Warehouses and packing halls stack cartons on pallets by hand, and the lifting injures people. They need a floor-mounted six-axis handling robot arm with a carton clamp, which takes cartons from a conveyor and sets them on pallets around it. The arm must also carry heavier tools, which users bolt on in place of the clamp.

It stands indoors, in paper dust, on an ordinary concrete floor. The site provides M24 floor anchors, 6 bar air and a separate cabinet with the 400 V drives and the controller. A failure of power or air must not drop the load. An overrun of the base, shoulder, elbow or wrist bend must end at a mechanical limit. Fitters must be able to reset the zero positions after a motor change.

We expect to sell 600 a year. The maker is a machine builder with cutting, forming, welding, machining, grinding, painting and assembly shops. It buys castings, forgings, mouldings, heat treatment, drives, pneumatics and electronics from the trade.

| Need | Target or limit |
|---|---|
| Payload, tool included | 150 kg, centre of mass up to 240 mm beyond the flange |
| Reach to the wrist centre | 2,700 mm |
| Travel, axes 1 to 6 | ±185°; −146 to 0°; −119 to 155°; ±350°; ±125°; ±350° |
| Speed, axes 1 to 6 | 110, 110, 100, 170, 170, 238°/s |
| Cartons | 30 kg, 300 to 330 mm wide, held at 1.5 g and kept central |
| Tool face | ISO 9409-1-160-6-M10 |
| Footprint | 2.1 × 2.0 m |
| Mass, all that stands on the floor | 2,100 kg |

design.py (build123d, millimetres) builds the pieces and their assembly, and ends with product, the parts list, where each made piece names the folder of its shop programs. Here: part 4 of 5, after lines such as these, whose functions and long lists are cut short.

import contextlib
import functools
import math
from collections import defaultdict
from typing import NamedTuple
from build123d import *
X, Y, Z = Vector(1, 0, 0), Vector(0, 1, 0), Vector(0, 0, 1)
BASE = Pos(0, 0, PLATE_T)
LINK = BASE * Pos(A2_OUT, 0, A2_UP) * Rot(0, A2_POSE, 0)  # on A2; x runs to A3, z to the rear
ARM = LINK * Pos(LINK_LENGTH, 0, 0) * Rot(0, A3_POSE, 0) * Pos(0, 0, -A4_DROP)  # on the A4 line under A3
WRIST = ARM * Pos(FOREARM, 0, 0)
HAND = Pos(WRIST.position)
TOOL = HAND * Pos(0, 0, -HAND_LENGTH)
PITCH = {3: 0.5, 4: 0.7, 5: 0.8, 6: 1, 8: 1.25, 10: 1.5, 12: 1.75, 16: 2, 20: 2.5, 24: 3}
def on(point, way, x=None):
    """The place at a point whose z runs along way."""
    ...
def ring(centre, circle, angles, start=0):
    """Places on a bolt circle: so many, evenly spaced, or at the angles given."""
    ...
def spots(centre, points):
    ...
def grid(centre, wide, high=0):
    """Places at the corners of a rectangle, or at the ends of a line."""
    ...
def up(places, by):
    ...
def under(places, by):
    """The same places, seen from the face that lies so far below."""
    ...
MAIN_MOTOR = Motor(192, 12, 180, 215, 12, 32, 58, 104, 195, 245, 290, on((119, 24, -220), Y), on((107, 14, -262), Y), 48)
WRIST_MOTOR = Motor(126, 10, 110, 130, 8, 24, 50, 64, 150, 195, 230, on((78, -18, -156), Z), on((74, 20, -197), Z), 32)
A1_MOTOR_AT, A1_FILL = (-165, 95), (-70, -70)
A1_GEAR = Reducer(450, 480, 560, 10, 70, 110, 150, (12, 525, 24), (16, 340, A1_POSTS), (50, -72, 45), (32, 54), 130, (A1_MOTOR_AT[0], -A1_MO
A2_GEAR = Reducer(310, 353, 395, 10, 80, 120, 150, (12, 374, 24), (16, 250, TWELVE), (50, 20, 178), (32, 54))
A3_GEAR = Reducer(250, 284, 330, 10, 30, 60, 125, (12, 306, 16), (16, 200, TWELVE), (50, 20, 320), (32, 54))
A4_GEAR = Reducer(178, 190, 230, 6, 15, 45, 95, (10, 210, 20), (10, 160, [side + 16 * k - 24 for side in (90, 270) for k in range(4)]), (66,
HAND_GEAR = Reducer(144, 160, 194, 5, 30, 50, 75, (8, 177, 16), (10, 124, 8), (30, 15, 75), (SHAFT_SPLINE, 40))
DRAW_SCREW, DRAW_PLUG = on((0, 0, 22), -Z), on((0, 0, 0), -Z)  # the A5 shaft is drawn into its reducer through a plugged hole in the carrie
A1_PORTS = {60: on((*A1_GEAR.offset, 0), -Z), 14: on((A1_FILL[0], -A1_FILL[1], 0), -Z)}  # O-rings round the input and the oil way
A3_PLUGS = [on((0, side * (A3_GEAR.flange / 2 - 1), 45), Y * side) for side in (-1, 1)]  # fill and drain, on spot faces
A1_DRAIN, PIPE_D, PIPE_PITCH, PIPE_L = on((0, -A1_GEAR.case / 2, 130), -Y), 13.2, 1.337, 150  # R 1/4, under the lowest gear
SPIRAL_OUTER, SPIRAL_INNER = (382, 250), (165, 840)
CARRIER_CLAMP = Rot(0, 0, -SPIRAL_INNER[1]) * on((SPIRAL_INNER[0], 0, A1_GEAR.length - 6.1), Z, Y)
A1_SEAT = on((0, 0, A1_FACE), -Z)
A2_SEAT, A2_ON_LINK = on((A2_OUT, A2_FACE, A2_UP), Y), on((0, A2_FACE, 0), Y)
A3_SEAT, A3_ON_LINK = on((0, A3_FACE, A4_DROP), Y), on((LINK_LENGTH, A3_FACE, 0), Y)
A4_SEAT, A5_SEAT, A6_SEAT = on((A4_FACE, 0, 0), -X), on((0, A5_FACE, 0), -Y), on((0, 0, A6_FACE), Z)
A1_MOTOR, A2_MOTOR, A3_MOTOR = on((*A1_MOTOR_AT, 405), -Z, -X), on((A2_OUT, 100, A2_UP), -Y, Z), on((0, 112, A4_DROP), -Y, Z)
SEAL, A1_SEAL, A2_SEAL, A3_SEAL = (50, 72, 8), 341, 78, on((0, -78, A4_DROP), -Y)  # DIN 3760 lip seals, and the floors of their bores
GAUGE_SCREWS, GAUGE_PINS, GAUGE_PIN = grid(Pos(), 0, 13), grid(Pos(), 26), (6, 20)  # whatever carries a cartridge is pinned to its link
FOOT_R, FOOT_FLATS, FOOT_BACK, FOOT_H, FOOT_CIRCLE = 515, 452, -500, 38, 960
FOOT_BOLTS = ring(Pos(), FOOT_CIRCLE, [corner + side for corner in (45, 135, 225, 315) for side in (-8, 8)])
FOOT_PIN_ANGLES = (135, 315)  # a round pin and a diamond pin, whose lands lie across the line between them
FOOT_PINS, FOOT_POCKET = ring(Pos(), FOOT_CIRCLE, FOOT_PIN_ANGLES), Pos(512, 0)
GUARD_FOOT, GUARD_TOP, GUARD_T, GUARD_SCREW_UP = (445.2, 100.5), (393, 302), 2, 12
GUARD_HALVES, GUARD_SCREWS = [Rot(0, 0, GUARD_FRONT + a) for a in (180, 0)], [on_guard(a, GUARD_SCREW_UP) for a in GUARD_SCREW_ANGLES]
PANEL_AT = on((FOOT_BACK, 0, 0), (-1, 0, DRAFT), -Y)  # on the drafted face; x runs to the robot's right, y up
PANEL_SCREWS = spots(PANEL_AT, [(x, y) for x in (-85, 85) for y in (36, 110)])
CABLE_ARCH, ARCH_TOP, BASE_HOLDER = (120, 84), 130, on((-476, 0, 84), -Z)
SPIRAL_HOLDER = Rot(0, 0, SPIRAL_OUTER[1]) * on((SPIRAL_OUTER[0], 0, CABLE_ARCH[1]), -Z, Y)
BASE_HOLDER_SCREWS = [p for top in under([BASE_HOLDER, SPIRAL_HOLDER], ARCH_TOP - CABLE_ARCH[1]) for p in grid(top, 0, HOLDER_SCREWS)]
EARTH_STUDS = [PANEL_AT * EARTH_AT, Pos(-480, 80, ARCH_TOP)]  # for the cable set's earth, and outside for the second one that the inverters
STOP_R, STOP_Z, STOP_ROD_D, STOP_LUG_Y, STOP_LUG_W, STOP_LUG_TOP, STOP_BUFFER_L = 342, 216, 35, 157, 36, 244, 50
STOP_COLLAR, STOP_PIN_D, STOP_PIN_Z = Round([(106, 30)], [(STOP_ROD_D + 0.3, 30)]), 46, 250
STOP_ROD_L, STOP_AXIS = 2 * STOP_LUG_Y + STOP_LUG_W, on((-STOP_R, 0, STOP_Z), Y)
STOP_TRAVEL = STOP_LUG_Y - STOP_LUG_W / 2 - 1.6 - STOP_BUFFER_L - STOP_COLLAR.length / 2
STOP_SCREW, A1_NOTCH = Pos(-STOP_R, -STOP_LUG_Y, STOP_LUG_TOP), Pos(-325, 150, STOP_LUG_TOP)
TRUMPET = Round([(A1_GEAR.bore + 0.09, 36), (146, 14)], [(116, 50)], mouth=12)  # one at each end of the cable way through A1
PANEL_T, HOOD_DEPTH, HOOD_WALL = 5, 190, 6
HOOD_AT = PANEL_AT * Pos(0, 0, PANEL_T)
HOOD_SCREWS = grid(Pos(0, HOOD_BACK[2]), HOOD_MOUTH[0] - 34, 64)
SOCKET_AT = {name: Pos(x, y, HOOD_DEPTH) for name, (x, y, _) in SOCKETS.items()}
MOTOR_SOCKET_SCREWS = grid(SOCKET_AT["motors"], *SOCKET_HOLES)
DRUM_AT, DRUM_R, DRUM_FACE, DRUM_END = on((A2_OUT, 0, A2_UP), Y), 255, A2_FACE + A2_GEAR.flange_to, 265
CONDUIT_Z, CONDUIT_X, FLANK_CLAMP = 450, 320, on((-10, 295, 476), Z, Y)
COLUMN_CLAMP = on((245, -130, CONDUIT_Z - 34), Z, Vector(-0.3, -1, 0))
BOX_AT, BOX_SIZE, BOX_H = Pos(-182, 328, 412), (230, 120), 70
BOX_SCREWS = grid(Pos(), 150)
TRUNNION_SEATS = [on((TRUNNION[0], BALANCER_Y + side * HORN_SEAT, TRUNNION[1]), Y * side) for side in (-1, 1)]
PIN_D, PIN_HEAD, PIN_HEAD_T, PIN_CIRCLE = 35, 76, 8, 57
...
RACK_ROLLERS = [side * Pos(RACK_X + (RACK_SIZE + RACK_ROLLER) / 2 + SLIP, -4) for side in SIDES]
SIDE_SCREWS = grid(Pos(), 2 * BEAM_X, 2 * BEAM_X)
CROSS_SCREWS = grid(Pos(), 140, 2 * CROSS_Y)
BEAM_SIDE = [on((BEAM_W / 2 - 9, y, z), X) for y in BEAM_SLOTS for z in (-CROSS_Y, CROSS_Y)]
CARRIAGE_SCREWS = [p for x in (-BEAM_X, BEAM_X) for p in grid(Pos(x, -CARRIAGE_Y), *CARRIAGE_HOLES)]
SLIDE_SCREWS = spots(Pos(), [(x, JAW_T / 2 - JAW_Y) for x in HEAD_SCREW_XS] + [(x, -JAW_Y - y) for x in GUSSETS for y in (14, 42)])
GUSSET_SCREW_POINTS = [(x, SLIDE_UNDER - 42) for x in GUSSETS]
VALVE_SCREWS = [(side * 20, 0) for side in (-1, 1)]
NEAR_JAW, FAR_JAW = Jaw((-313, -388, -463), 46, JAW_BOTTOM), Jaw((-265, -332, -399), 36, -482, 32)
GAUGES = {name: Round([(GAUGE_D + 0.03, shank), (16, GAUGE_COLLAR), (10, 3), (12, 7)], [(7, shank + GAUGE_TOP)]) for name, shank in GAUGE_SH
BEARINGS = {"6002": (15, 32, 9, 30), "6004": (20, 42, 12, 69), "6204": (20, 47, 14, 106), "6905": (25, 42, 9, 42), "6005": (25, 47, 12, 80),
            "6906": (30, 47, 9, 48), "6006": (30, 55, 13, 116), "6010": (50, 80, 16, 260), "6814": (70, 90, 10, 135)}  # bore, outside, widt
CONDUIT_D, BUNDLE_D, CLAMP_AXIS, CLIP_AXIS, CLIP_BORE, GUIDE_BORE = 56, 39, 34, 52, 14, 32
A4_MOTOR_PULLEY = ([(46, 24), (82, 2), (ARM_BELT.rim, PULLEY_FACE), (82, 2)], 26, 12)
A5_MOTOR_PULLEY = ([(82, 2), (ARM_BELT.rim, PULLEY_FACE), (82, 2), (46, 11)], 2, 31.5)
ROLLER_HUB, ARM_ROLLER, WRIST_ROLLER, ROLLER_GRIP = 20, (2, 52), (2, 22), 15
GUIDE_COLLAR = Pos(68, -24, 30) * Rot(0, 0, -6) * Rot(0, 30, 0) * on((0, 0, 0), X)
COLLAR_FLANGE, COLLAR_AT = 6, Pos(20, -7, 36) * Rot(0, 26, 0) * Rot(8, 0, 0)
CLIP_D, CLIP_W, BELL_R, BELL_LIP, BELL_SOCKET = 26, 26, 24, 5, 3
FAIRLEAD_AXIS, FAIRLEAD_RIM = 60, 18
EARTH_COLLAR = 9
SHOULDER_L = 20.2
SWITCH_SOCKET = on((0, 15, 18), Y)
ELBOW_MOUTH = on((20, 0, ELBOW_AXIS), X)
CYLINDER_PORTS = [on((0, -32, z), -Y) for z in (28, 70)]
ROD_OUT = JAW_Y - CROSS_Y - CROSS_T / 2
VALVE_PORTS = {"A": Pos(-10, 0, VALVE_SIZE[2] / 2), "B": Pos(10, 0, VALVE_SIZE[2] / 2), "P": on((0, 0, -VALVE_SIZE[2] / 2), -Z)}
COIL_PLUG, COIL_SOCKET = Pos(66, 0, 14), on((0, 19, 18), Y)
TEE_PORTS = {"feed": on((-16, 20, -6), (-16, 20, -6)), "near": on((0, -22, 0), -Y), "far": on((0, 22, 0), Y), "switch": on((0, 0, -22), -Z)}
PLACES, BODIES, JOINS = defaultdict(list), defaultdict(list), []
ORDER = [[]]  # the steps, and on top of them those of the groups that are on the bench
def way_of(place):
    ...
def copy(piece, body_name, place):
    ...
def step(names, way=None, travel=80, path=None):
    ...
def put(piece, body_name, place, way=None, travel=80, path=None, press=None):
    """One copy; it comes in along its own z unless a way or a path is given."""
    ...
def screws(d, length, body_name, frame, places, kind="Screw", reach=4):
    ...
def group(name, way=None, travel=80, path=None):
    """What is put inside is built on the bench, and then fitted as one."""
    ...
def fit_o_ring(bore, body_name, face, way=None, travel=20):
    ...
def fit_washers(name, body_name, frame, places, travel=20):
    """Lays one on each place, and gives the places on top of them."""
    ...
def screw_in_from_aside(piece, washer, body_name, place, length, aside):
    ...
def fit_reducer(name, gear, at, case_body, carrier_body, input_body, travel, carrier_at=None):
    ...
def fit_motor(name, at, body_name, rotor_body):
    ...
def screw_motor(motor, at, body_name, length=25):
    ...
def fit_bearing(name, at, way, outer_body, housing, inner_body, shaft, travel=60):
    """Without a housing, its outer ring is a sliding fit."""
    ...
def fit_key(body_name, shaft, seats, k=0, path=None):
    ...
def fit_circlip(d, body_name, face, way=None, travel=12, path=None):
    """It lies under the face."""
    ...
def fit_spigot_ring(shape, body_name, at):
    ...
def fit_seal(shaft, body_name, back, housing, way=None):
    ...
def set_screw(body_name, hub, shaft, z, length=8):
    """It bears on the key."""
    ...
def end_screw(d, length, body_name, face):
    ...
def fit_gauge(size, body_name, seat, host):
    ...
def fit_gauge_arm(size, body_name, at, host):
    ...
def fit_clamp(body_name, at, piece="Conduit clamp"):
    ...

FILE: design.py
def fit_all(piece, body_name, frame, places, travel=35, press=None):
    for place in places:
        put(piece, body_name, frame * place, travel=travel, press=press)


def build_base():
    put("Floor plate", "base", Pos())
    for piece, pin in zip(("Dowel 20x50", "Diamond pin"), up(FOOT_PINS, -22)):
        put(piece, "base", BASE * pin * Rot(0, 0, FOOT_PIN_ANGLES[0]), travel=35, press="Floor plate-1")
    with group("base frame", Z):
        put("Base frame", "base", BASE)
        put("Bundle holder", "base", BASE * BASE_HOLDER, travel=90)
        put("Conduit holder", "base", BASE * SPIRAL_HOLDER, travel=90)
        screws(8, 55, "base", BASE, fit_washers("Contact washer M8", "base", BASE, BASE_HOLDER_SCREWS))
    screws(24, 65, "base", BASE, fit_washers("Safety washer M24", "base", BASE, up(FOOT_BOLTS, FOOT_H)))
    stop = BASE * STOP_AXIS
    put("Stop collar", "stop collar", stop * Pos(0, 0, -STOP_COLLAR.length / 2), -X)
    for side in (stop, *under([stop], 0)):
        put("Ring buffer", "base", side * Pos(0, 0, STOP_TRAVEL + STOP_COLLAR.length / 2), Z, press="Stop rod-1")
    put("Stop rod", "base", stop * Pos(0, 0, -STOP_ROD_L / 2), travel=STOP_ROD_L + 10)
    put("Set screw M8x10", "base", BASE * STOP_SCREW * Pos(0, 0, STOP_Z + STOP_ROD_D / 2 + 10 - STOP_LUG_TOP), travel=20)
    with group("A1 reducer", Z):
        fit_reducer("A1", A1_GEAR, BASE * A1_SEAT, "base", "column", "A1 rotor", 80)
        put("Cable trumpet", "column", BASE * A1_SEAT * Pos(0, 0, A1_GEAR.length - 6.1 - TRUMPET.outside[0][1]), press="A1 reducer carrier-1")
        fit_clamp("column", BASE * A1_SEAT * CARRIER_CLAMP)
    screws(12, 55, "base", BASE, A1_GEAR.case_places(A1_SEAT, A1_GEAR.flange_from))
    pipe = BASE * A1_SEAT * A1_DRAIN * Pos(0, 0, -10)
    put("Drain pipe", "base", pipe, travel=PIPE_L)
    put("Pipe cap", "base", pipe * Pos(0, 0, PIPE_L), travel=20)
    fit_all("Earth stud", "base", BASE, EARTH_STUDS)
    put("Connector panel", "base", BASE * PANEL_AT)
    screws(8, 20, "base", BASE, fit_washers("Contact washer M8", "base", BASE, up(PANEL_SCREWS, PANEL_T)))


def build_column():
    for bore, port in A1_PORTS.items():
        fit_o_ring(bore, "column", BASE * A1_SEAT * port)
    with group("column", Z, 120):
        column = put("Rotating column", "column", BASE)
        put("Stop pin", "column", BASE * STOP_PIN_SEAT, press=column)
        put("Cable trumpet", "column", BASE * TRUMPET_SEAT * Pos(0, 0, -TRUMPET.outside[0][1]), travel=45, press=column)
    screws(16, 45, "column", BASE, A1_GEAR.carrier_places(A1_SEAT, -22))
    fit_seal(50, "column", BASE * on((*A1_MOTOR_AT, A1_SEAL + SEAL[2]), -Z), column, Z)
    fit_all("Oil plug", "column", BASE, COLUMN_PLUGS)
    fit_motor("Main", BASE * A1_MOTOR, "column", "A1 rotor")
    screw_motor(MAIN_MOTOR, BASE * A1_MOTOR, "column")
    fit_clamp("column", BASE * COLUMN_CLAMP)
    fit_clamp("column", BASE * FLANK_CLAMP, "Bundle clamp")
    fit_seal(50, "column", BASE * under([DRUM_AT], -A2_SEAL)[0], column)
    fit_reducer("A2", A2_GEAR, BASE * A2_SEAT, "column", "link arm", "A2 rotor", 90, LINK * A2_ON_LINK)
    segment = BASE * SEGMENT_AT
    screws(12, 55, "column", segment, under(ring(Pos(0, 0, SEGMENT_T), A2_GEAR.case_screws[1], range(45, 316, 15)), 0))
    with group("A2 stop", -Y):
        put("Stop segment", "column", segment)
        fit_all("Block buffer", "column", segment, SEGMENT_BUFFERS)
        screws(8, 20, "column", segment, up(SEGMENT_BUFFERS, BLOCK_FOOT), reach=BLOCK_BUFFER[2])
    screws(12, 130, "column", segment, SEGMENT_SCREWS)
    fit_all("Hardened pin", "column", BASE, up(SEGMENT_PIN_SEATS, -SEGMENT_PIN_IN), 135, column)
    fit_gauge("Short", "column", BASE * A2_GAUGE, put("Shoulder band", "column", BASE * BAND_AT, Vector(1, 0, 1).normalized(), 120))
    screws(8, 16, "column", BASE, up(BAND_SCREWS, BAND_R - DRUM_R + BAND_T), "Black button screw")
    fit_all("Dowel 6x20", "column", BASE, up(BAND_PINS, -GAUGE_PIN[1]), press=column)
    fit_gauge("Long", "column", BASE * A1_GAUGE, column)
    for place in EYE_BOLTS:
        fit_all("Eye bolt", "column", BASE, fit_washers("Thick washer M16", "column", BASE, [place]))
    screws(20, 25, "column", BASE, fit_washers("Washer M20", "column", BASE, FORK_SLOT_SCREWS))
    box = BASE * BOX_AT
    put("Resolver box", "column", box)
    screws(6, 16, "column", box, fit_washers("Bonded seal M6", "column", box, up(BOX_SCREWS, BOX_WALL)))
    put("Resolver board", "column", box * Pos(0, 0, BOARD_Z))
    screws(3, 8, "column", box, up(BOARD_SCREWS, BOARD_T))


HOLDERS = [LINK * p for p in under(LINK_PADS, PAD_DEPTH)]


def build_link_arm():
    along = Plane(LINK).x_dir
    with group("link arm", -Y, 130):
        link = put("Link arm", "link arm", LINK)
        put("Conduit holder", "link arm", HOLDERS[0], path=[Y * 30, along * -200])
        screws(8, 35, "link arm", LINK, up(PAD_SCREWS[:2], -9), "Painted screw")
    screws(16, 45, "link arm", LINK, A2_SCREWS)
    fit_all("Hole plug", "link arm", LINK, ACCESS, press=link)
    put("Hub cover", "link arm", LINK * HUB_COVER_AT, path=[-Y * 2, Plane(LINK).z_dir * -20, along * -150, -Y * 250])
    screws(6, 10, "link arm", LINK * HUB_COVER_AT, up(HUB_COVER_SCREWS, HUB_COVER_T), "Painted button screw", 200)
    fit_motor("Shoulder", BASE * A2_MOTOR, "column", "A2 rotor")
    screw_motor(MAIN_MOTOR, BASE * A2_MOTOR, "column")


def fit_pivot(body_name, mouth, host):
    put("Pivot bearing", body_name, mouth * Pos(0, 0, -PIVOT_SEAL - NEEDLE_L), travel=35, press=host)
    put("Pivot seal", body_name, under([mouth], 0)[0], way_of(mouth), 20, press=host)


def build_balancer():
    ahead, at = way_of(BALANCER), lambda z: BALANCER * Pos(0, 0, z)
    eye, back = on(EYE_POINT - Y * EYE_W / 2, Y, ahead), BALANCER * CAP_AT
    with group("counterbalance", path=[ahead * -130, Z * 400]):
        can = put("Balancer housing", "balancer", BALANCER)
        guide = put("Rod guide", "balancer", at(GUIDE_Z), press=can)
        put("Guide bush", "balancer", at(GUIDE_Z), -ahead, 700, press=guide)
        for mouth in TRUNNION_MOUTHS:
            fit_pivot("balancer", BALANCER * mouth, can)
        put("Spring collar", "balancer", under([at(SPRING_FLOOR)], 0)[0], travel=680)
        JOINS.append([put("Balancer liner", "balancer", at(LINER_Z), -ahead, 250), can, "glue"])  # with retaining compound
        put("Balancer spring", "balancer", at(SPRING_Z), -ahead, 640)
        rod = put("Balancer rod", "balancer rod", at(ROD_Z), -ahead, 780)
        put("Rod wiper", "balancer", at(GUIDE_Z + ROD_GUIDE.length - WIPER[2]), travel=120, press=guide)
        with group("spring seat", -ahead):
            seat = put("Spring seat", "balancer rod", at(ROD_Z))
            ORDER[-1].append({"put": [copy("Wear band", "balancer rod", at(ROD_Z + WEAR_BAND[1] + 0.1))], "in_place": "opened"})
        for locked in (seat, put("Rod eye", "balancer rod", eye, ahead)):
            JOINS.append([locked, rod, "glue"])  # screwed on with high-strength threadlocker, while a press holds the spring down
        for side in (*under([eye], 0), eye * Pos(0, 0, EYE_W)):
            fit_pivot("balancer rod", side, "Rod eye-1")
        put("Balancer cover", "balancer", back)
        screws(8, 30, "balancer", back, up(CAP_SCREWS, CAP_GRIP))
        put("Nut M16", "balancer", back * Pos(0, 0, CAP_BOSS))
        screws(16, 50, "balancer", back, [Pos(0, 0, CAP_BOSS + JACK_SCREW_OUT)])
    for piece, body_name, seat in (*[("Trunnion pin", "column", BASE * s) for s in TRUNNION_SEATS], ("Eye pin", "link arm", LINK * EAR_SEAT)):
        put(piece, body_name, under([seat], -PIN_HEAD_T)[0], way_of(seat), 140)
        screws(8, 20, body_name, seat, ring(Pos(0, 0, PIN_HEAD_T), PIN_CIRCLE, 4, 45), "Painted screw" if piece == "Eye pin" else "Button screw")
        put("Grease nipple", body_name, seat * Pos(0, 0, PIN_HEAD_T), travel=20)
    for k, seat in enumerate(TRUNNION_SEATS, 1):
        put("Pin cap", "column", BASE * seat, travel=25, press=f"Trunnion pin-{k}")


AHEAD, ARM_UP = Plane(ARM).x_dir, Plane(ARM).z_dir


def on_a4(x, z=0):
    """A place on the A4 line, or so far above it, with its z ahead and its keyway up."""
    return ARM * on((x, 0, z), X, Z)


ROLLERS = {"A4 arm roller": on_a4(ARM_BACK) * ARM_RUN.screw, "A5 arm roller": on_a4(ARM_BACK) * Rot(0, 0, 180) * ARM_RUN.screw,
           "A5 wrist roller": WRIST * A5_ROLLER_SEAT * Pos(0, 0, ROLLER_POST.length), "A6 wrist roller": WRIST * A6_ROLLER_SEAT}


def fit_roller(eccentric, roller, name, body_name, belt):
    at = ROLLERS[name]
    step([copy(eccentric, body_name, at), copy(roller, name, at * Pos(belt.throw, 0))], way_of(at))


def build_forearm():
    with group("forearm", Y):
        arm = put("Arm housing", "forearm", ARM)
        fit_seal(50, "forearm", ARM * A3_SEAL, arm)
        fit_reducer("A3", A3_GEAR, ARM * A3_SEAT, "forearm", "link arm", "A3 rotor", 280, LINK * A3_ON_LINK)
        screws(12, 55, "forearm", ARM, A3_GEAR.case_places(A3_SEAT, A3_GEAR.flange_from), "Painted screw")
        fit_all("Oil plug", "forearm", ARM * A3_SEAT, A3_PLUGS)
    screws(16, 45, "link arm", LINK, A3_GEAR.carrier_places(A3_ON_LINK, -22), "Painted screw")
    put("Conduit guide", "link arm", HOLDERS[1], path=[Y * 2, Plane(LINK).x_dir * 150, -Y * 150])
    screws(8, 35, "link arm", LINK, up(PAD_SCREWS[2:], -9), "Painted screw")
    fit_gauge_arm("Short", "link arm", LINK * A3_GAUGE_ARM, "Link arm-1")
    fit_motor("Main", ARM * A3_MOTOR, "forearm", "A3 rotor")
    screw_motor(MAIN_MOTOR, ARM * A3_MOTOR, "forearm", 35)
    fit_all("Buffer", "forearm", ARM, BUFFERS)
    put("Hose clip", "forearm", ARM * ARM_CLIP)
    fit_all("Hose fairlead", "forearm", ARM, [ARM_FAIRLEAD, ARM_GUIDE])
    put("Conduit collar", "forearm", ARM * PRONGS)
    screws(6, 16, "forearm", ARM * PRONGS, grid(Pos(0, 0, COLLAR_FLANGE), 0, COLLAR_SCREWS))
    fit_clamp("forearm", ARM * ARM_CLAMP, "Arm clamp")
    with group("wrist shafts", -AHEAD, 1160):
        outer = put("A4 tube", "A4 tube", on_a4(A4_TUBE_X))
        fit_bearing("6010", on_a4(BULKHEAD), -AHEAD, "forearm", arm, "A4 tube", outer)
        fit_key("A4 tube", outer, A4_TUBE_CUTS[0])
        cup = put("A4 pulley", "A4 tube", on_a4(A4_PULLEY_X), -AHEAD, press=outer)
        set_screw("A4 tube", on_a4(A4_PULLEY_X), 50, A4_PULLEY_SCREW, 5)
        with group("A5 tube", -AHEAD, 900):
            middle = put("A5 tube", "A5 tube", on_a4(A5_TUBE_X))
            put("Shim 30", "A5 tube", on_a4(A5_BEARING_X + BEARINGS["6006"][2]), -AHEAD)
            fit_bearing("6006", on_a4(A5_BEARING_X), -AHEAD, "A4 tube", cup, "A5 tube", middle)
            JOINS.append([put("Steady bush", "A5 tube", on_a4(STEADY_BUSH_X), -AHEAD, 500), middle, "glue"])
        fit_circlip(55, "A4 tube", on_a4(A5_BEARING_X), travel=70)
        fit_key("A5 tube", middle, A5_TUBE_CUTS[0], path=[ARM_UP * 5, AHEAD * -70])
        put("A5 pulley", "A5 tube", on_a4(A5_PULLEY_X), -AHEAD, press=middle)
        set_screw("A5 tube", on_a4(A5_PULLEY_X), 30, PULLEY_SCREW)
        with group("A6 shaft", AHEAD, 900):
            inner, sleeve = put("A6 shaft", "A6 rotor", on_a4(A6_SHAFT_X)), on_a4(A6_SHAFT_X + A6_SHAFT.length - SLEEVE_ON)
            put("Spline sleeve", "A6 rotor", sleeve)
            put("Spring pin", "A6 rotor", sleeve * on((-10, 0, SLEEVE_PIN), X), travel=25, press=inner)
    screws(6, 12, "forearm", ARM, fit_washers("Large washer M6", "forearm", ARM, BEARING_SCREWS))
    for x, turn in ((A4_PULLEY_X, 0), (A5_PULLEY_X, 180)):
        put("Arm belt", "forearm", on_a4(x + PULLEY_FACE / 2) * Rot(0, 0, turn), -AHEAD)
    back = ARM * BACK_AT
    fit_all("Dowel 8x20", "forearm", back, up(BACK_PINS, -11), press=arm)
    with group("motor plate", -AHEAD):
        put("Motor plate", "forearm", back)
        for name in ("A4 arm roller", "A5 arm roller"):
            fit_roller("Arm roller stud", "Arm roller", name, "forearm", ARM_BELT)
            put("Nut M12", "forearm", under([ROLLERS[name]], BACK_T)[0])
    screws(8, 25, "forearm", back, up(BACK_SCREWS, BACK_T))
    for name, hub, at, screw in (("A6", "Coupling", on_a4(COUPLING_X), (COUPLING_SCREW, 5)),
                                 ("A5", "A5 motor pulley", on_a4(A5_PULLEY_X - A5_MOTOR_PULLEY[1], -MOTOR_STEP), A5_MOTOR_PULLEY[2:]),
                                 ("A4", "A4 motor pulley", on_a4(A4_PULLEY_X - A4_MOTOR_PULLEY[1], MOTOR_STEP), A4_MOTOR_PULLEY[2:])):
        # A pulley enters its belt 10 nearer to the middle, and is drawn out into it before the spigot seats
        inward = ARM_UP * (-10 * WRIST_MOTORS[name].position.Z / MOTOR_STEP)
        with group(name + " motor", -AHEAD, 90, [AHEAD * -5, inward, AHEAD * -85] * (name != "A6")):
            fit_motor("Wrist", ARM * WRIST_MOTORS[name], "forearm", name + " rotor")
            put(hub, name + " rotor", at, press=BODIES[name + " rotor"][-1])
            set_screw(name + " rotor", at, WRIST_MOTOR.shaft, *screw)
        screw_motor(WRIST_MOTOR, ARM * WRIST_MOTORS[name], "forearm", 20)
    put("Window cover", "forearm", ARM * WINDOW_AT, travel=20)
    screws(6, 12, "forearm", ARM * WINDOW_AT, up(WINDOW_SCREWS, WINDOW_COVER_T), "Painted button screw")


# A spiral gear that slides into mesh turns as on a screw of this lead, or goes aside by this share of its way
MITRE_LEAD, MITRE_ASIDE = 355, 0.35


def screwed_in(at, hand):
    ORDER[-1][-1].update(lead=hand * MITRE_LEAD, at=at.position)


def fit_shimmed_gear(piece, body_name, at, shaft, travel=70):
    """From the toe end: shim, gear, the shim that takes up the end play, and circlip."""
    put("Shim 30", body_name, at(MITRE_END), -way_of(at(0)), travel)
    fit_key(body_name, shaft, (A5_PINION_CUTS if body_name == "A5 tube" else A6_SLEEVE_CUTS)[0])
    put(piece, body_name, at(0), -way_of(at(0)), travel, press=shaft)
    put("Shim 30", body_name, at(MITRE_TOE - SHIM_T), -way_of(at(0)), travel)
    fit_circlip(30, body_name, at(MITRE_TOE - SHIM_T), travel=travel)

def build_fork():
    """The fork with its two pinions and its two cross shafts; the meshes are set on the bench."""
    put("Wrist fork", "fork", WRIST)
    outer, inner = (lambda s, apex=apex: WRIST * on((apex - s, 0, 0), -X, Z) for apex in (A5_APEX, A6_APEX))
    with group("input cartridge", -AHEAD, 200):
        cartridge, shaft = put("Input cartridge", "fork", outer(CARTRIDGE_FROM)), "A5 pinion shaft-1"
        fit_spigot_ring(INPUT_CARTRIDGE, "fork", outer(CARTRIDGE_FROM))
        fit_seal(35, "fork", under([outer(78)], 0)[0], cartridge, -AHEAD)
        with group("A5 pinion", -AHEAD, 90):
            put("A5 pinion shaft", "A5 tube", outer(CLIP_FROM))
            put("Needle bearing", "A5 tube", outer(78), travel=90, press=shaft)
            fit_seal(18, "A5 tube", under([outer(94)], 0)[0], shaft, -AHEAD)
            fit_bearing("6906", outer(83), AHEAD, "fork", cartridge, "A5 tube", shaft, 80)
            put("Seal sleeve 30", "A5 tube", outer(66), AHEAD, press=shaft)
        fit_bearing("6006", outer(MITRE_SEAT), AHEAD, "fork", cartridge, "A5 tube", shaft)
        fit_circlip(55, "fork", outer(MITRE_SEAT), travel=40)
        fit_shimmed_gear("Mitre gear 30 left", "A5 tube", outer, shaft)
        with group("A6 pinion", AHEAD, 120):
            shaft = put("A6 pinion shaft", "A6 rotor", inner(NOSE_FROM))
            fit_key("A6 rotor", shaft, A6_PINION_CUTS[0])
            put("Mitre gear 20 left", "A6 rotor", inner(0), AHEAD, press=shaft)
            put("Gear spacer", "A6 rotor", inner(MITRE_TOE - GEAR_SPACER.length), AHEAD)
    screws(5, 16, "fork", outer(CARTRIDGE_FROM), INPUT_CARTRIDGE_CUTS[0].places)
    at = WRIST * on((STEADY_X, 0, 0), X)
    with group("steady", AHEAD):
        steady = put("A6 steady", "fork", at)
        fit_spigot_ring(STEADY, "fork", at)
        fit_bearing("6002", at * Pos(0, 0, 4), -AHEAD, "fork", steady, "A6 rotor", shaft)
        fit_circlip(32, "fork", at * Pos(0, 0, 4))
    screws(5, 16, "fork", at, STEADY_CUTS[0].places)
    end_screw(6, 12, "A6 rotor", at * Pos(0, 0, STEADY.inside[0][1]))
    put("Steady plug", "fork", at * Pos(0, 0, STEADY.length), travel=20)
    for name, apex in (("A5", A5_APEX), ("A6", A6_APEX)):
        body_name, at = name + " cross shaft", lambda s: WRIST * on((apex, -s, 0), -Y)
        with group(name + " cartridge", -Y, 110):
            cartridge, shaft = put("Cross cartridge", "fork", at(CARTRIDGE_FROM)), f"Cross shaft-{len(PLACES['Cross shaft']) + 1}"
            fit_spigot_ring(CROSS_CARTRIDGE, "fork", at(CARTRIDGE_FROM))
            fit_seal(25, "fork", under([at(79)], 0)[0], cartridge, -Y)
            fit_bearing("6204", at(MITRE_SEAT), Y, "fork", cartridge, body_name, shaft)
            fit_circlip(47, "fork", at(MITRE_SEAT))
            with group(body_name, Y):
                put("Cross shaft", body_name, at(HEAD_FROM))
                fit_key(body_name, shaft, CROSS_SHAFT_CUTS[0])
                put("Mitre gear 20 right", body_name, at(0), travel=105, press=shaft)
                put("Shim 20", body_name, at(MITRE_END))
            put("Seal sleeve 20", body_name, at(67), press=shaft)
            fit_bearing("6004", at(CROSS_END - 12), -Y, "fork", cartridge, body_name, shaft)
            fit_key(body_name, shaft, CROSS_SHAFT_CUTS[0], 1)
        screwed_in(at(0), 1)
        screws(5, 16, "fork", at(CARTRIDGE_FROM), CROSS_CARTRIDGE_CUTS[0].places)
    fit_all("Oil plug", "fork", WRIST, FORK_PLUGS)
    fit_all("Wrist buffer", "fork", WRIST, WRIST_BUFFERS)


def on_a5(s, key=X):
    return HAND * on((0, -s, 0), -Y, key)


def on_a6(s):
    return HAND * on((0, 0, -s), -Z, Y)


def build_hand():
    swivel = put("Swivel housing", "hand", HAND)
    fit_seal(38, "hand", under([on_a5(75)], 0)[0], swivel, -Y)
    with group("A6 sleeve", Y, 230):
        sleeve = put("A6 sleeve", "A6 sleeve", on_a5(SLEEVE_FROM))
        put("Needle bearing", "A6 sleeve", on_a5(82), press=sleeve)
        fit_seal(18, "A6 sleeve", under([on_a5(98)], 0)[0], sleeve, -Y)
        fit_bearing("6006", on_a5(MITRE_SEAT), Y, "hand", swivel, "A6 sleeve", sleeve, 110)
        fit_shimmed_gear("Mitre gear 30 left", "A6 sleeve", on_a5, sleeve, 100)
    fit_key("A6 sleeve", sleeve, A6_SLEEVE_CUTS[1])
    put("Mitre gear 20 right", "A6 input", on_a6(0), path=[Vector(MITRE_ASIDE, 1, 0) * 8, Y * 160], press="A6 input shaft-1")
    with group("A6 input shaft", -Z, 150):
        shaft = put("A6 input shaft", "A6 input", on_a6(CLIP_FROM))
        for s, way in zip(INPUT_BEARINGS, (Z, -Z)):
            fit_bearing("6005", on_a6(s), way, "hand", swivel, "A6 input", shaft, 70)
        put("Shim 20", "A6 input", on_a6(MITRE_END), Z)
        fit_key("A6 input", shaft, A6_INPUT_CUTS[0])
    put("Bearing retainer", "hand", on_a6(RETAINER_DEPTH))
    screws(5, 12, "hand", on_a6(RETAINER_DEPTH), up(RETAINER_SCREWS, RETAINER_T))
    put("Shim 20", "A6 input", on_a6(MITRE_TOE - SHIM_T), path=[Z * 5.5, Y * 140])
    fit_circlip(20, "A6 input", on_a6(MITRE_TOE - SHIM_T), path=[Z * 4.5, Y * 140])
    put("Shim 25", "A6 sleeve", on_a5(SLEEVE_FROM + A6_SLEEVE.outside[0][1] - SHIM_T), Y, 100)
    at = HAND * A5_AXIS * Pos(0, 0, PLATE_Y - BEARING_PLATE.outside[0][1])
    with group("bearing plate", Y, 100):
        fit_bearing("6905", at, -Y, "hand", put("Bearing plate", "hand", at), "A6 sleeve", sleeve)
    screws(6, 12, "hand", at, BEARING_PLATE_CUTS[0].places, "Countersunk screw")
    for seat, frame, carrier, name in ((A5_SEAT, WRIST, "fork", "A5"), (A6_SEAT * Rot(0, 0, 180), HAND, "flange", "A6")):
        fit_reducer(name, HAND_GEAR, HAND * seat, "hand", carrier, name + " input", 100, frame * seat)
        screws(8, 35, "hand", HAND, HAND_GEAR.case_places(seat, HAND_GEAR.flange_from), "Painted screw")
    shaft = put("A5 input shaft", "A5 input", HAND * on((0, 1 - OUTER_PULLEY_Y - WRIST_PULLEY_W, 0), Y, -Z), -Y, 210)
    fit_key("A5 input", shaft, A5_INPUT_CUTS[0])
    screws(6, 25, "A5 input", HAND * A5_SEAT, [DRAW_SCREW], reach=25)
    fit_all("Oil plug", "fork", WRIST * A5_SEAT, [DRAW_PLUG])
    fit_all("Oil plug", "flange", HAND * A6_SEAT, [DRAW_PLUG])
    fit_all("Oil plug", "hand", HAND, SWIVEL_PLUGS)


def build_wrist_belts():
    put("Roller post", "fork", WRIST * A5_ROLLER_SEAT)
    for name, run, y, (piece, body_name, key, shaft), length in (("A6", A6_RUN, INNER_PULLEY_Y, ("Sleeve pulley", "A6 sleeve", X, "A6 sleeve-1"), 25),
                                                                 ("A5", A5_RUN, OUTER_PULLEY_Y, ("A5 input pulley", "A5 input", -Z, "A5 input shaft-1"), 65)):
        driver = WRIST * on((-run.centres, -y, 0), -Y)
        put(name + " cross pulley", name + " cross shaft", driver, press=f"Cross shaft-{int(name[1]) - 4}")
        end_screw(8, 16, name + " cross shaft", driver * Pos(0, 0, OUTER_PULLEY_Y + WRIST_PULLEY_W - y))
        put(piece, body_name, on_a5(y, key), press=shaft)
        if name == "A6":
            set_screw(body_name, on_a5(y), 35, WRIST_PULLEY_W / 2)
        else:
            end_screw(8, 16, body_name, on_a5(y + WRIST_PULLEY_W))
        put(name + " wrist belt", "fork", driver * Pos(0, 0, WRIST_PULLEY_W / 2))
        fit_roller("Wrist roller hub", "Wrist roller", name + " wrist roller", "fork", WRIST_BELT)
        screws(6, length, "fork", ROLLERS[name + " wrist roller"], [Pos(0, 0, ROLLER_GRIP)])
    cover = WRIST * Pos(0, -COVER_GAP, 0)
    put("Cover gasket", "fork", WRIST * COVER_FACE * Pos(0, 0, (COVER_GAP - COVER_GASKET_T) / 2))
    fit_all("Hole plug", "fork", cover, [COVER_PLUG], press=put("Belt cover", "fork", cover, -Y))
    screws(6, 16, "fork", cover, up(COVER_SCREWS, 8), "Painted screw")


def build_wrist():
    fit_reducer("A4", A4_GEAR, WRIST * A4_SEAT, "forearm", "fork", "A4 tube", 100)
    screws(10, 50, "forearm", WRIST, A4_GEAR.case_places(A4_SEAT, A4_GEAR.flange_from), "Painted screw")
    with group("in-line wrist", AHEAD, 100):
        build_fork()
        fit_bearing("6814", WRIST * on((0, SWIVEL_BEARING_Y, 0), -Y), Y, "fork", "Wrist fork-1", "hand", "Swivel housing-1")
        with group("hand", Y, 70):
            build_hand()
        fit_all("Dowel 12x30", "fork", WRIST, up(CHEEK_PINS, -17), press="Wrist fork-1")
        fit_gauge("Medium", "fork", WRIST * A5_GAUGE, put("Fork cheek", "fork", WRIST, Y))
        screws(12, 40, "fork", WRIST, fit_washers("Washer M12", "fork", WRIST, up(CHEEK_SCREWS, CHEEK_GRIP)), "Painted screw")
        screws(10, 30, "fork", WRIST, fit_washers("Washer M10", "fork", WRIST, CHEEK_HOLES), "Painted screw")
        put("Hose fairlead", "fork", WRIST * CHEEK_GUIDE)
        build_wrist_belts()
        put("Tool flange", "flange", TOOL, -Z)
        screws(10, 35, "flange", TOOL, FLANGE_HOLES)
    for place in A4_GEAR.carrier_places(A4_SEAT, -15):
        screw_in_from_aside("Painted screw M10x35", "Washer M10", "fork", WRIST * place, 48, ARM_UP * math.copysign(120, place.position.Z))
    fit_gauge_arm("Medium", "forearm", ARM * A4_GAUGE_ARM, "Arm housing-1")


def upright(side, y):
    """The place of a plate that stands across the clamp, from that distance outward."""
    return TOOL * side * on((0, -y, 0), -Y)


CYLINDERS = [upright(side, JAW_Y) * Pos(0, CYLINDER_Z) for side in SIDES]
BRIDGE = TOOL * Pos(0, 0, BRIDGE_Z)
VALVES = [TOOL * Pos(BEAM_FRONT + VALVE_OUT, side * VALVE_Y, UPPER_SLOT) for side in (-1, 1)]
VALVE_PLUGS = [valve * COIL_PLUG * side for valve, side in zip(VALVES, SIDES)]
PRESSURE_SWITCH = TOOL * TEE_AT * TEE_PORTS["switch"] * Rot(0, 0, 90)


def swivelled(port, toward):
    """The place of an elbow in that port, with its mouth turned that way."""
    return on(port.position, way_of(port), Vector(toward).project_to_plane(Plane((0, 0, 0), z_dir=way_of(port))).normalized())


VALVE_ELBOWS = [{name: swivelled(valve * port, (0, -side, 0) if name == "P" else out) for name, port in VALVE_PORTS.items()} for valve, side, out in zip(VALVES, (-1, 1), ((-1, -2, 0), (-1, 1, 0)))]
CYLINDER_ELBOWS = [[swivelled(cylinder * port, (1, side * out, 0)) for port, out in zip(CYLINDER_PORTS, (0.7, 0.1))] for cylinder, side in zip(CYLINDERS, (-1, 1))]


def build_gripper():
    put("Dowel 10x20", "flange", TOOL * up(FLANGE_PIN, -9)[0], press="Tool flange-1")
    put("Centring ring", "flange", TOOL * Pos(0, 0, -10), -Z)
    jaws = ("near jaw", "far jaw")
    with group("gripper", -Z):
        put("Gripper top plate", "flange", TOOL * Pos(0, 0, -TOP_T))
        for side in SIDES:
            put("Cross plate", "flange", upright(side, CROSS_Y - CROSS_T / 2), -Z)
        screws(8, 25, "flange", TOOL, CROSS_SCREWS)
        put("Pinion bridge", "flange", BRIDGE, -Z, 110)
        for side in SIDES:
            screws(6, 25, "flange", upright(side, CROSS_Y + CROSS_T / 2), BRIDGE_SCREWS)
        put("Jaw sensor", "flange", BRIDGE * SENSOR_AT, -Z)
        screws(4, 35, "flange", BRIDGE * SENSOR_AT, under(SENSOR_SCREWS, SENSOR_H))
        step([copy("Side plate", "flange", TOOL * side * on((BEAM_X - SIDE_T / 2, 0, BEAM_TOP + SIDE_H / 2), X)) for side in SIDES], -Z)
        for side in SIDES:
            at, rail = TOOL * side * on((BEAM_X, 0, BEAM_TOP - BEAM_H / 2), -Y), TOOL * side * Pos(BEAM_X, 0, BEAM_UNDER) * Rot(0, 180, 0)
            beam = put("Gripper beam", "flange", at, -Z, 140)
            if side is SIDES[0]:
                nuts = [bracket * p for bracket in BRACKETS for p in up(BRACKET_SCREWS, -BRACKET_T)] + [TEE_POST_AT, CLIP_SEAT]
                for nut in sorted(nuts, key=lambda p: abs(p.position.Y)):
                    put("Slot nut", "flange", TOOL * nut, Y * math.copysign(1, nut.position.Y), BEAM_L / 2 + 10)
            screws(8, 35, "flange", at, BEAM_SIDE)
            fit_all("Beam cap", "flange", at, [Pos(0, 0, BEAM_L / 2), on((0, 0, -BEAM_L / 2), -Z)], press=beam)
            step([copy("Guide rail", "flange", rail), *[copy("Guide carriage", jaw, Pos(0, y, 0) * rail) for jaw, y in zip(jaws, (-CARRIAGE_Y, CARRIAGE_Y))]], -Z, 140)
            for outer in (False, True):
                screws(5, 16, "flange", rail, [Pos(0, y, RAIL_GRIP) for y in RAIL_HOLES if (abs(y) > 2 * RAIL_PITCH) == outer])
            ORDER[-1][-1]["aside"] = {BODIES[jaw][-1]: Y * (way * 2 * RAIL_PITCH) for jaw, way in zip(jaws, (1, -1))}  # the carriages are run off the outer holes
        screws(8, 60, "flange", TOOL, SIDE_SCREWS)
        for side, jaw, cylinder, elbows, shape in zip(SIDES, jaws, CYLINDERS, CYLINDER_ELBOWS, (NEAR_JAW, FAR_JAW)):
            out, frame, head = way_of(cylinder), TOOL * side, upright(side, JAW_Y - JAW_T)
            with group(jaw, -Z, 140):
                put("Jaw head", jaw, head)
                step([copy("Cylinder barrel", jaw, cylinder), copy("Cylinder piston", "flange", cylinder)], out)
                fit_all("Throttle elbow", jaw, Pos(), elbows, 10)
                step([copy("Jaw gusset", jaw, frame * on((x + GUSSET_T / 2, -JAW_Y, SLIDE_UNDER), -X, -Y)) for x in GUSSETS], out)
                screws(8, 20, jaw, head, under(CYLINDER_SCREWS, 0))
                screws(5, 20, jaw, head, under(spots(Pos(), GUSSET_SCREW_POINTS), 0))
                put("Jaw slide", jaw, frame * Pos(0, 0, SLIDE_UNDER))
                screws(5, 20, jaw, frame, up(SLIDE_SCREWS, SLIDE_UNDER + JAW_T))
                name = put(jaw.capitalize(), jaw, upright(side, JAW_Y), -Z)
                screws(8, 20, jaw, upright(side, JAW_Y), shape.cuts[0].places, "Button screw")
                JOINS.append([put(jaw.capitalize().replace("jaw", "pad"), jaw, upright(side, JAW_Y - PAD_T), -out), name, "glue"])
                screws(6, 12, jaw, upright(side, JAW_Y), under(shape.pad_screws, PAD_T), "Countersunk screw")
            screws(5, 15, jaw, frame, under(CARRIAGE_SCREWS, -SLIDE_UNDER))
            screws(10, 25, "flange", cylinder, under([Pos()], ROD_OUT + CROSS_T), "Button screw")  # its low head lets a flange screw pass
            put("Jaw rack", jaw, frame * RACK_AT, out, 300)
            screws(6, 30, jaw, frame * RACK_AT, RACK_CUTS[0].places)
        with group("pinion", -Z):
            at = BRIDGE * Pos(0, 0, -SHOULDER_L)
            put("Pinion bush", "pinion", at, press=put("Jaw pinion", "pinion", at))
        fit_all("Rack roller", "flange", BRIDGE, under(RACK_ROLLERS, SHOULDER_L - RACK_SIZE))
        fit_all("Shoulder screw", "flange", BRIDGE, under([Pos(), *RACK_ROLLERS], 0), 80)
        for bracket in BRACKETS:
            put("Valve bracket", "flange", TOOL * bracket)
            screws(6, 12, "flange", TOOL * bracket, BRACKET_SCREWS)
        for valve, plug, elbows, side in zip(VALVES, VALVE_PLUGS, VALVE_ELBOWS, (-1, 1)):
            step([copy("Solenoid valve", "flange", valve), *[copy("Valve coil", "flange", valve * half) for half in SIDES], copy("Valve plug", "flange", plug)], Y * side)
            screws(4, 30, "flange", valve * Pos(0, side * VALVE_SIZE[1] / 2), [on((x, 0, z), Y * side) for x, z in VALVE_SCREWS])
            fit_all("Air elbow", "flange", Pos(), elbows.values(), 10)
        put("Tee post", "flange", TOOL * TEE_POST_AT)
        put("Pressure switch", "flange", PRESSURE_SWITCH, press=put("Air tee", "flange", TOOL * TEE_AT, X))
        clip = put("Hose clip", "flange", TOOL * TOOL_CLIP, travel=20)
        put("Hose bell", "flange", TOOL * TOOL_CLIP * on((CLIP_W / 2, 0, CLIP_AXIS), X), travel=10, press=clip)
    screws(10, 25, "flange", TOOL, up(FLANGE_SCREWS, TOP_T), reach=520)


def build_covers():
    """These close last, when the cables are laid and plugged."""
    hood, box = BASE * HOOD_AT, BASE * BOX_AT
    with group("connector hood", -X):
        put("Connector hood", "base", hood)
        put("Motor socket", "base", hood * SOCKET_AT["motors"])
        screws(4, 10, "base", hood, up(MOTOR_SOCKET_SCREWS, 4))
        for piece, name in (("Data socket", "data"), ("Valve socket", "valves"), ("Air inlet", "air")):
            put(piece, "base", hood * SOCKET_AT[name])
    for place in under(HOOD_SCREWS, PANEL_T):
        screw_in_from_aside("Screw M6x16", "Contact washer M6", "base", hood * place, 20, Y * math.copysign(300, -place.position.X))
    for half in GUARD_HALVES:
        put("Base guard", "base", BASE * half, Plane(GUARD_HALVES[1]).x_dir, 2 * FOOT_R)
    ORDER[0][-2]["turn"] = {"at": BASE.position, "axis": Z, "angle": 180}
    screws(6, 10, "base", BASE, [half * p for half in GUARD_HALVES for p in up(GUARD_SCREWS, GUARD_T)], "Black button screw")
    put("Lid gasket", "column", box * Pos(0, 0, BOX_H + (LID_GAP - LID_GASKET_T) / 2))
    seats = fit_washers("Lid stop ring", "column", box, LID_SCREWS)
    with group("resolver lid", Z):
        put("Resolver lid", "column", box * Pos(0, 0, BOX_H + LID_GAP))
        fit_all("Cable gland", "column", box, spots(Pos(0, 0, BOX_H + LID_GAP + LID_T), BOARD_PLUGS.values()))
    screws(4, 10, "column", box, up(seats, LID_T))


# ======================================================================== Wiring
# The cabinet is left out; it feeds the sockets in the connector hood.
# Drives: six inverters, 3 x 400 V, 14 A (A1 and A3), 18 A (A2) and 7 A (A4 to A6), and for two seconds 40 A and 18 A, cut by the two-channel stop circuit: motor socket, one module of 40 A contacts and one screened cable a motor
# Brakes: 24 V, 1.3 A and 0.7 A, from each inverter's brake output, closed without current: two cores of the motor cable
# Resolvers and winding thermistors: excited and read by the resolver board, J1 to J6, one screened cable each
# Resolver board: 24 V, 0.25 A, and RS-485: data socket, J7
# Valve coils: 24 V, 0.13 A, from the cabinet's outputs: valve socket. Air: 6 bar, air inlet
# Jaw sensor (0 to 10 V: open, on a carton, or closed on nothing) and pressure switch: 24 V, 0.03 A, to the cabinet's inputs: valve socket
# Earth: a core in each motor cable, and one to the base frame; contact washers bond the panel and the hood. Screens end all round in the plugs' shells and in the glands.
# The cables rise through A1 clamped to the column's side at both ends, so nothing twists them: the spiral in the base takes the turn by bending.
def point(frame, x=0, y=0, z=0):
    return (frame * Pos(x, y, z)).position


def end(copy_name, by, place, **more):
    return {"on": copy_name, "by": by, "at": place.position, "out": way_of(place), "row": Plane(place).x_dir, **more}


def hold(copy_name, place, height):
    return {"by": copy_name, "at": point(place, z=height), "along": Plane(place).x_dir}


def breakout(frame, at, along):
    return {"at": point(frame, *at), "along": way_of(frame * on(at, along))}


def hose(start, finish):
    return {"kind": "yellow PU hose 8x6", "d": 8, "from": start, "to": finish}


MOTORS = {"A1": ("Main", 1, BASE * A1_MOTOR), "A2": ("Shoulder", 1, BASE * A2_MOTOR), "A3": ("Main", 2, ARM * A3_MOTOR),
          **{axis: ("Wrist", k, ARM * WRIST_MOTORS[axis]) for axis, k in (("A4", 3), ("A5", 2), ("A6", 1))}}
RESOLVER_CORES = [("EXC", "white"), ("GND", "brown"), ("SIN{}", "green"), ("VMID", "yellow"), ("COS{}", "grey"), ("VMID", "pink"), ("TEMP{}", "blue"), ("GND", "red")]
DATA_CORES = [("+24V", "brown"), ("GND", "white"), ("BUS_A", "green"), ("BUS_B", "yellow")]
M8_PINS = {"brown": "1", "blue": "3", "black": "4"}  # IEC 61076-2-104, three poles
CONDUIT, GLAND_TAIL = "conduit 42", 51
FEED_BOW = [(-90, 203, 254), (20, 200, 267), (110, 193, 245), (152, 194, 148), (172, 184, 42), (182, 128, -18)]  # from the cheek outward and down to the clip on the beam


def resolver_line(axis):
    """Ends, gland and cable from a motor's resolver to the board."""
    (size, k, at), n = MOTORS[axis], int(axis[1])
    motor = WRIST_MOTOR if size == "Wrist" else MAIN_MOTOR
    ends = {f"R{n}": end(f"{size} motor resolver-{k}", "M17 8", at * motor.signal, keyed="axis label and cut length"),
            f"J{n}": {"board": "Resolver board-1", "ref": f"J{n}", "fitted_in_place": True, "keyed": "under its own gland"}}
    cores = [[net.format(n), str(pin), str(pin), colour, 0.02] for pin, (net, colour) in enumerate(RESOLVER_CORES, 1)]
    return ends, gland(n), {"kind": "8x0.14 screened robot cable, twisted pairs", "d": 5.6, "from": f"J{n}", "to": f"R{n}", "cores": cores}


def gland(n):
    return {f"gland{n}": {"by": f"Cable gland-{n}", "at": point(BASE * BOX_AT, *BOARD_PLUGS[f"J{n}"], BOX_H + LID_T + 6), "along": Z, "after": "@resolver lid"}}


def spiral_points(count=10):
    """From the holder in the base, over the floor plate and up to the clamp on the carrier."""
    (r0, a0), (r1, a1) = SPIRAL_OUTER, SPIRAL_INNER
    return [point(BASE * Rot(0, 0, a0 + (a1 - a0) * k / count), r0 + (r1 - r0) * k / count, 0, max(30, 147 - 45 * (count - k))) for k in range(1, count)]

def cable_set():
    """From the connector hood through A1, A2 and A3 to every motor, and on to the clamp."""
    inside = {name: BASE * HOOD_AT * under([place], 9)[0] for name, place in SOCKET_AT.items()}
    ends = {"motors": end("Motor socket-1", "heavy-duty 37", inside["motors"], amps=40, fitted_in_place=True),
            "data": end("Data socket-1", "M17 4", inside["data"]), "valves": end("Valve socket-1", "M12 12", inside["valves"]),
            "air": end("Air inlet-1", "fitting", inside["air"]), "tee": end("Air tee-1", "fitting", TOOL * TEE_AT * TEE_PORTS["feed"]),
            "earth": {"on": "Earth stud-1", "by": "ring M6", "at": point(BASE * EARTH_STUDS[0], z=EARTH_COLLAR), "out": -Y, "row": way_of(PANEL_AT)},
            "J7": {"board": "Resolver board-1", "ref": "J7", "fitted_in_place": True}}
    holds = {"base": hold("Bundle holder-1", BASE * BASE_HOLDER, CLAMP_AXIS), "spiral": hold("Conduit holder-1", BASE * SPIRAL_HOLDER, CLAMP_AXIS),
             "carrier": hold("Conduit clamp-1", BASE * A1_SEAT * CARRIER_CLAMP, CLAMP_AXIS), "column": hold("Bundle clamp-1", BASE * FLANK_CLAMP, CLAMP_AXIS),
             "shoulder": hold("Conduit clamp-2", BASE * COLUMN_CLAMP, CLAMP_AXIS),
             "link foot": hold("Conduit holder-2", HOLDERS[0], CLAMP_AXIS),
             "elbow": {"by": "Conduit collar-1", "at": point(ARM * PRONGS * COLLAR_AT), "along": -way_of(ARM * PRONGS * COLLAR_AT)}, "arm": hold("Arm clamp-1", ARM * ARM_CLAMP, CLAMP_AXIS),
             "arm clip": hold("Hose clip-1", ARM * ARM_CLIP, CLIP_AXIS), "tool clip": hold("Hose clip-2", TOOL * TOOL_CLIP, CLIP_AXIS),
             "join": breakout(BASE, (85, 410, 500), X), "fan": breakout(BASE, (-90, 410, 610), X), "conduit": breakout(BASE, (270, 160, CONDUIT_Z), (1, -1, 0)), **gland(7)}
    cables = [{"kind": "4x0.34 screened robot cable, twisted pairs", "d": 5.6, "from": "data", "to": "J7",
                                   "cores": [[net, str(pin), str(pin), colour, 0.25] for pin, (net, colour) in enumerate(DATA_CORES, 1)]}]
    for n, (axis, (size, k, at)) in enumerate(MOTORS.items(), 1):
        motor, plug, kind, d, amps, brake = (MAIN_MOTOR, "M40 6", "4x4 + 2x1", 13.5, 18 if size == "Shoulder" else 14, 1.3) if size != "Wrist" else (WRIST_MOTOR, "M23 6", "4x1.5 + 2x1", 9.8, 7, 0.7)
        ends[f"M{n}"] = end(f"{size} motor brake-{k}", plug, at * motor.power, keyed="axis label and cut length", fitted_in_place=True)
        cores = [("U", "black", amps), ("V", "brown", amps), ("PE", "green-yellow", 0), ("BRAKE+", "red 1 mm2", brake), ("BRAKE-", "blue 1 mm2", brake), ("W", "grey", amps)]
        cables.append({"kind": kind + " screened robot cable 600 V", "d": d, "from": "motors", "to": f"M{n}",
                       "cores": [[net if net == "PE" else f"{axis} {net}", str(6 * (n - 1) + pin), str(pin), colour, load] for pin, (net, colour, load) in enumerate(cores, 1)]})
        if n > 2:
            more_ends, more_holds, cable = resolver_line(axis)
            ends, holds, cables = ends | more_ends, holds | more_holds, [*cables, cable]
    for k, plug in enumerate(VALVE_PLUGS, 1):
        ends[f"Y{k}"] = end(f"Valve plug-{k}", "M8 3", plug * COIL_SOCKET, keyed="cut length")
        cables.append({"kind": "3x0.25 robot cable", "d": 4.3, "from": "valves", "to": f"Y{k}", "cores": [
            [f"Y{k} {net}", str(3 * (k - 1) + pin), M8_PINS[colour], colour, 0.13] for pin, (net, colour) in enumerate((("CLOSE", "brown"), ("0V", "blue"), ("OPEN", "black")), 1)]})
    for k, (name, socket) in enumerate((("Jaw sensor-1", BRIDGE * SENSOR_AT * SENSOR_SOCKET), ("Pressure switch-1", PRESSURE_SWITCH * SWITCH_SOCKET)), 1):
        ends[f"B{k}"] = end(name, "M8 3", socket, keyed="cut length")
        cables.append({"kind": "3x0.14 robot cable", "d": 3.4, "from": "valves", "to": f"B{k}", "cores": [
            [f"B{k} {net}", str(3 * (k + 1) + pin), M8_PINS[colour], colour, 0.03] for pin, (net, colour) in enumerate((("24V", "brown"), ("0V", "blue"), ("SIGNAL", "black")), 1)]})
    runs = [{"via": ["motors", 205, "base"], "cover": "ties"}, ["data", 245, "base"], {"via": ["valves", 255, "base"], "cover": "ties"}, ["air", 305, "base"], ["motors", 230, "earth"],
            {"via": ["base", 555, point(BASE, -350, -60, 50), point(BASE, -290, -230, 50), "spiral"], "cover": "ties"},
            {"via": ["spiral", 2400, *spiral_points(), "carrier"], "cover": CONDUIT},
            {"via": ["carrier", 1040, point(BASE, -160, 30, 125), point(BASE, -95, -45, 100), point(BASE, 0, -15, 170), point(BASE, 0, -10, 380), point(BASE, -10, 100, 545), "column"], "cover": "ties"},
            ["column", 685, point(BASE, -40, 450, 560), point(BASE, -180, 480, 640), point(BASE, -284, 350, 630), "M1"],
            ["column", 625, point(BASE, 20, 430, 600), point(BASE, 120, 370, 820), "M2"],
            ["column", 255, point(BASE, -40, 370, 545), point(BASE, -95, 368, 570), "gland7", GLAND_TAIL, "J7"],
            {"via": ["column", 160, "join", 345, point(BASE, 175, 325, 470), point(BASE, 190, 250, CONDUIT_Z + 5), "conduit"], "cover": "ties"},
            {"via": ["join", 215, "fan"], "cover": "ties"}, *[["fan", length, f"gland{n}", GLAND_TAIL, f"J{n}"] for n, length in ((3, 210), (4, 195), (5, 185), (6, 175))],
            {"via": ["conduit", 323, point(BASE, CONDUIT_X - 10, 45, CONDUIT_Z), "shoulder", 740, point(BASE, 270, -300, 455), point(BASE, 370, -290, 560), point(LINK, 0, -244, -30), "link foot",
                     1575, point(LINK, 620, -275, 0), *[point(HOLDERS[1] * GUIDE_COLLAR, z=z) for z in (0, 90)], point(ARM, 105, -390, 60), point(ARM, 250, -355, 95),
                     "elbow", 560, point(ARM, 215, -10, 180), point(ARM, 130, 125, 204), "arm"], "cover": CONDUIT},
            ["arm", 350, point(ARM, -170, 240, 185), "M3"], ["arm", 435, point(ARM, -190, 260, 215), "R3"],
            ["arm", 400, "M4"], ["arm", 435, "R4"],
            ["arm", 620, point(ARM, -170, 165, 20), point(ARM, -260, 160, -170), "M5"], ["arm", 620, point(ARM, -190, 185, 20), point(ARM, -280, 150, -135), "R5"],
            ["arm", 450, point(ARM, -240, 135, 20), "M6"], ["arm", 465, point(ARM, -270, 130, 60), "R6"],
            {"via": ["arm", 420, point(ARM, -160, 135, 130), "arm clip",
                     3060, point(ARM, -235, 130, -300), point(ARM, -210, 135, -560), point(ARM, -100, 135, -560), point(ARM, -110, 130, -250), *[point(ARM * eye, z=FAIRLEAD_AXIS) for eye in (ARM_FAIRLEAD, ARM_GUIDE)],
                     point(ARM, 700, 185, 15), point(WRIST * CHEEK_GUIDE, z=FAIRLEAD_AXIS), *[point(TOOL, *p) for p in FEED_BOW], "tool clip"], "cover": "ties"},
            *[["tool clip", length, name] for name, length in (("tee", 56), ("Y1", 240), ("Y2", 215), ("B1", 120), ("B2", 105))]]
    return {"name": "Robot cable set", "after": "@gripper", "ends": ends, "holds": holds, "runs": runs, "cables": [*cables, hose("air", "tee")],
            "wires": [["PE", "motors.37", "earth.1", "4 mm2 green-yellow"]]}


def elbow_end(piece, place):
    return end(f"{piece}-{PLACES[piece].index(place) + 1}", "fitting", place * ELBOW_MOUTH)


# The way of each cylinder's pair of hoses: where and which way they meet, their arc, where and which way they part; then the five free lengths
CYLINDER_LINES = [(((194, -202, -35), (-2, -3, -1)), [(172, -242, -63), (152, -270, -106), (134, -280, -152), (116, -273, -195)], ((88, -256, -220), (-2, 1, -1.2)), (48, 58, 245, 90, 73)),
                  (((162, 183, -29), (-2, 1, 0)), [(120, 200, -30), (82, 228, -54), (72, 260, -108), (88, 274, -168)], ((80, 256, -214), (-2, -1, -1.5)), (52, 70, 300, 85, 68))]


def air_lines(k):
    """From the tee to a valve, and the pair from there to its cylinder, which one spiral wraps."""
    valve, (front, rear) = VALVE_ELBOWS[k], CYLINDER_ELBOWS[k]
    supply = {"tee": end("Air tee-1", "fitting", TOOL * TEE_AT * TEE_PORTS[("near", "far")[k]]), "P": elbow_end("Air elbow", valve["P"])}
    ends = {"A": elbow_end("Air elbow", valve["A"]), "B": elbow_end("Air elbow", valve["B"]), "front": elbow_end("Throttle elbow", front), "rear": elbow_end("Throttle elbow", rear)}
    pair, arc, fork, lengths = CYLINDER_LINES[k]
    holds = {"pair": breakout(TOOL, *pair), "fork": breakout(TOOL, *fork)}
    runs = [["A", lengths[0], "pair"], ["B", lengths[1], "pair"], {"via": ["pair", lengths[2], *[point(TOOL, *p) for p in arc], "fork"], "cover": "white spiral"},
            ["fork", lengths[3], "front"], ["fork", lengths[4], "rear"]]
    return [{"name": f"Valve {k + 1} supply", "ends": supply, "runs": [["tee", 100, "P"]], "cables": [hose("tee", "P")]},
            {"name": f"Cylinder {k + 1} lines", "ends": ends, "holds": holds, "runs": runs, "cables": [hose("A", "front"), hose("B", "rear")]}]


def harnesses():
    found = [cable_set()]
    for n, via in ((1, (310, point(BASE, -262, 280, 660))), (2, (695, point(BASE, 0, 330, 760)))):
        ends, holds, cable = resolver_line(f"A{n}")
        found.append({"name": f"A{n} resolver cable", "after": "@gripper", "ends": ends, "holds": holds, "runs": [[f"R{n}", *via, f"gland{n}", GLAND_TAIL, f"J{n}"]], "cables": [cable]})
    return found + air_lines(0) + air_lines(1)


# ======================================================================== Parts list
ORANGE, BLACK, BRIGHT, SILVER = "#ee7a1c paint", "#1d1d1f paint", "blackened steel", "anodised aluminium"
IRON, CAST_ALLOY, ALLOY, STEEL, SHAFT_STEEL, TEMPERED = "ductile iron", "aluminium A356", "aluminium 6061-T6", "mild steel S235", "steel C45", "alloy steel 42CrMo4"
MADE = [
    (STEEL, "#e4e4ea paint", ["Floor plate"]),
    (IRON, ORANGE, ["Base frame", "Rotating column", "Link arm"]),
    (CAST_ALLOY, ORANGE, ["Arm housing", "Wrist fork", "Fork cheek", "Belt cover", "Swivel housing"]),
    (CAST_ALLOY, BLACK, ["Connector hood", "Resolver box", "Balancer housing", "Balancer cover"]),
    (ALLOY, ORANGE, ["Motor plate", "Window cover", "Gauge arm"]),
    (ALLOY, BLACK, ["Resolver lid"]),
    ("steel DC01", BLACK, ["Base guard"]),
    ("steel DC01", ORANGE, ["Hub cover"]),
    (STEEL, BLACK, ["Connector panel", "Shoulder band"]),
    (STEEL, "ground steel", ["Balancer liner"]),
    ("structural steel S355", BLACK, ["Rod eye"]),
    ("structural steel S355", BRIGHT, ["Stop segment"]),
    ("spring steel", BLACK, ["Balancer spring"]),
    (TEMPERED, BRIGHT, ["Tool flange", "A6 shaft", "Spline sleeve", "Stop pin", "Stop rod"]),
    (TEMPERED, "chrome", ["Balancer rod"]),
    (TEMPERED, "ground steel", ["Cross shaft", "A5 pinion shaft", "A6 sleeve", "A6 input shaft"]),
    ("case-hardening steel 16MnCr5", "ground steel", ["A6 pinion shaft", "A5 input shaft"]),
    ("case-hardening steel 16MnCr5", BRIGHT, ["Trunnion pin"]),
    ("case-hardening steel 16MnCr5", ORANGE, ["Eye pin"]),
    (SHAFT_STEEL, BRIGHT, ["Spring seat", "Spring collar", "Rod guide", "Stop collar", "A4 tube", "A5 tube", "Coupling", "A4 pulley", "A5 pulley",
                           "Input cartridge", "Cross cartridge", "A6 steady", "Gear spacer", "Jaw rack", "Jaw pinion"]),
    (STEEL, BRIGHT, ["Bearing retainer"]),
    ("free-cutting steel 11SMnPb30", BRIGHT, ["Roller post", "Centring ring", *[size + " gauge cartridge" for size in GAUGES]]),
    (ALLOY, "aluminium", ["Bearing plate"]),
    (ALLOY, SILVER, ["Gripper top plate", "Side plate", "Cross plate", "Pinion bridge", "Jaw slide", "Jaw head", "Jaw gusset", "Near jaw", "Far jaw"]),
    ("aluminium 5052-H32", SILVER, ["Valve bracket"]),
    (ALLOY, "black anodised aluminium", ["Cable trumpet"]),
    ("aluminium 6063-T6", SILVER, ["Gripper beam"]),
    ("rubber NBR", "#1f4a2c rubber", ["Near pad", "Far pad"]),
    ("rubber NBR", "black rubber", ["Cover gasket"]),
    ("foam", "black rubber", ["Lid gasket"]),
    ("FR4", "green plastic", ["Resolver board"])]
MADE_PIECES = {name: {"folder": name.lower().replace(" ", "_"), "material": material, "finish": finish} for material, finish, names in MADE for name in names}


def tapped(cuts):
    return [{"male": False, "d": cut.d, "pitch": cut.span or PITCH[cut.d], "from": p.position, "to": (p * Pos(0, 0, -cut.depth)).position}
            for cut in cuts if cut.kind == "tap" for p in cut.places]


def stud(d, z0, z1, pitch=None):
    return [{"male": True, "d": d, "pitch": pitch or PITCH[d], "from": [0, 0, z0], "to": [0, 0, z1]}]


def bought(name, material, finish, grams, threads=None, **more):
    return {"bought": name, "material": material, "finish": finish, "grams": grams, **({"threads": threads} if threads else {}), **more}


RATIO = {"A1": 185, "A2": 221, "A3": 221, "A4": 141, "A5": 141, "A6": 105}
MOTOR_TORQUE = {"Main": 21, "Shoulder": 27, "Wrist": 9.5}
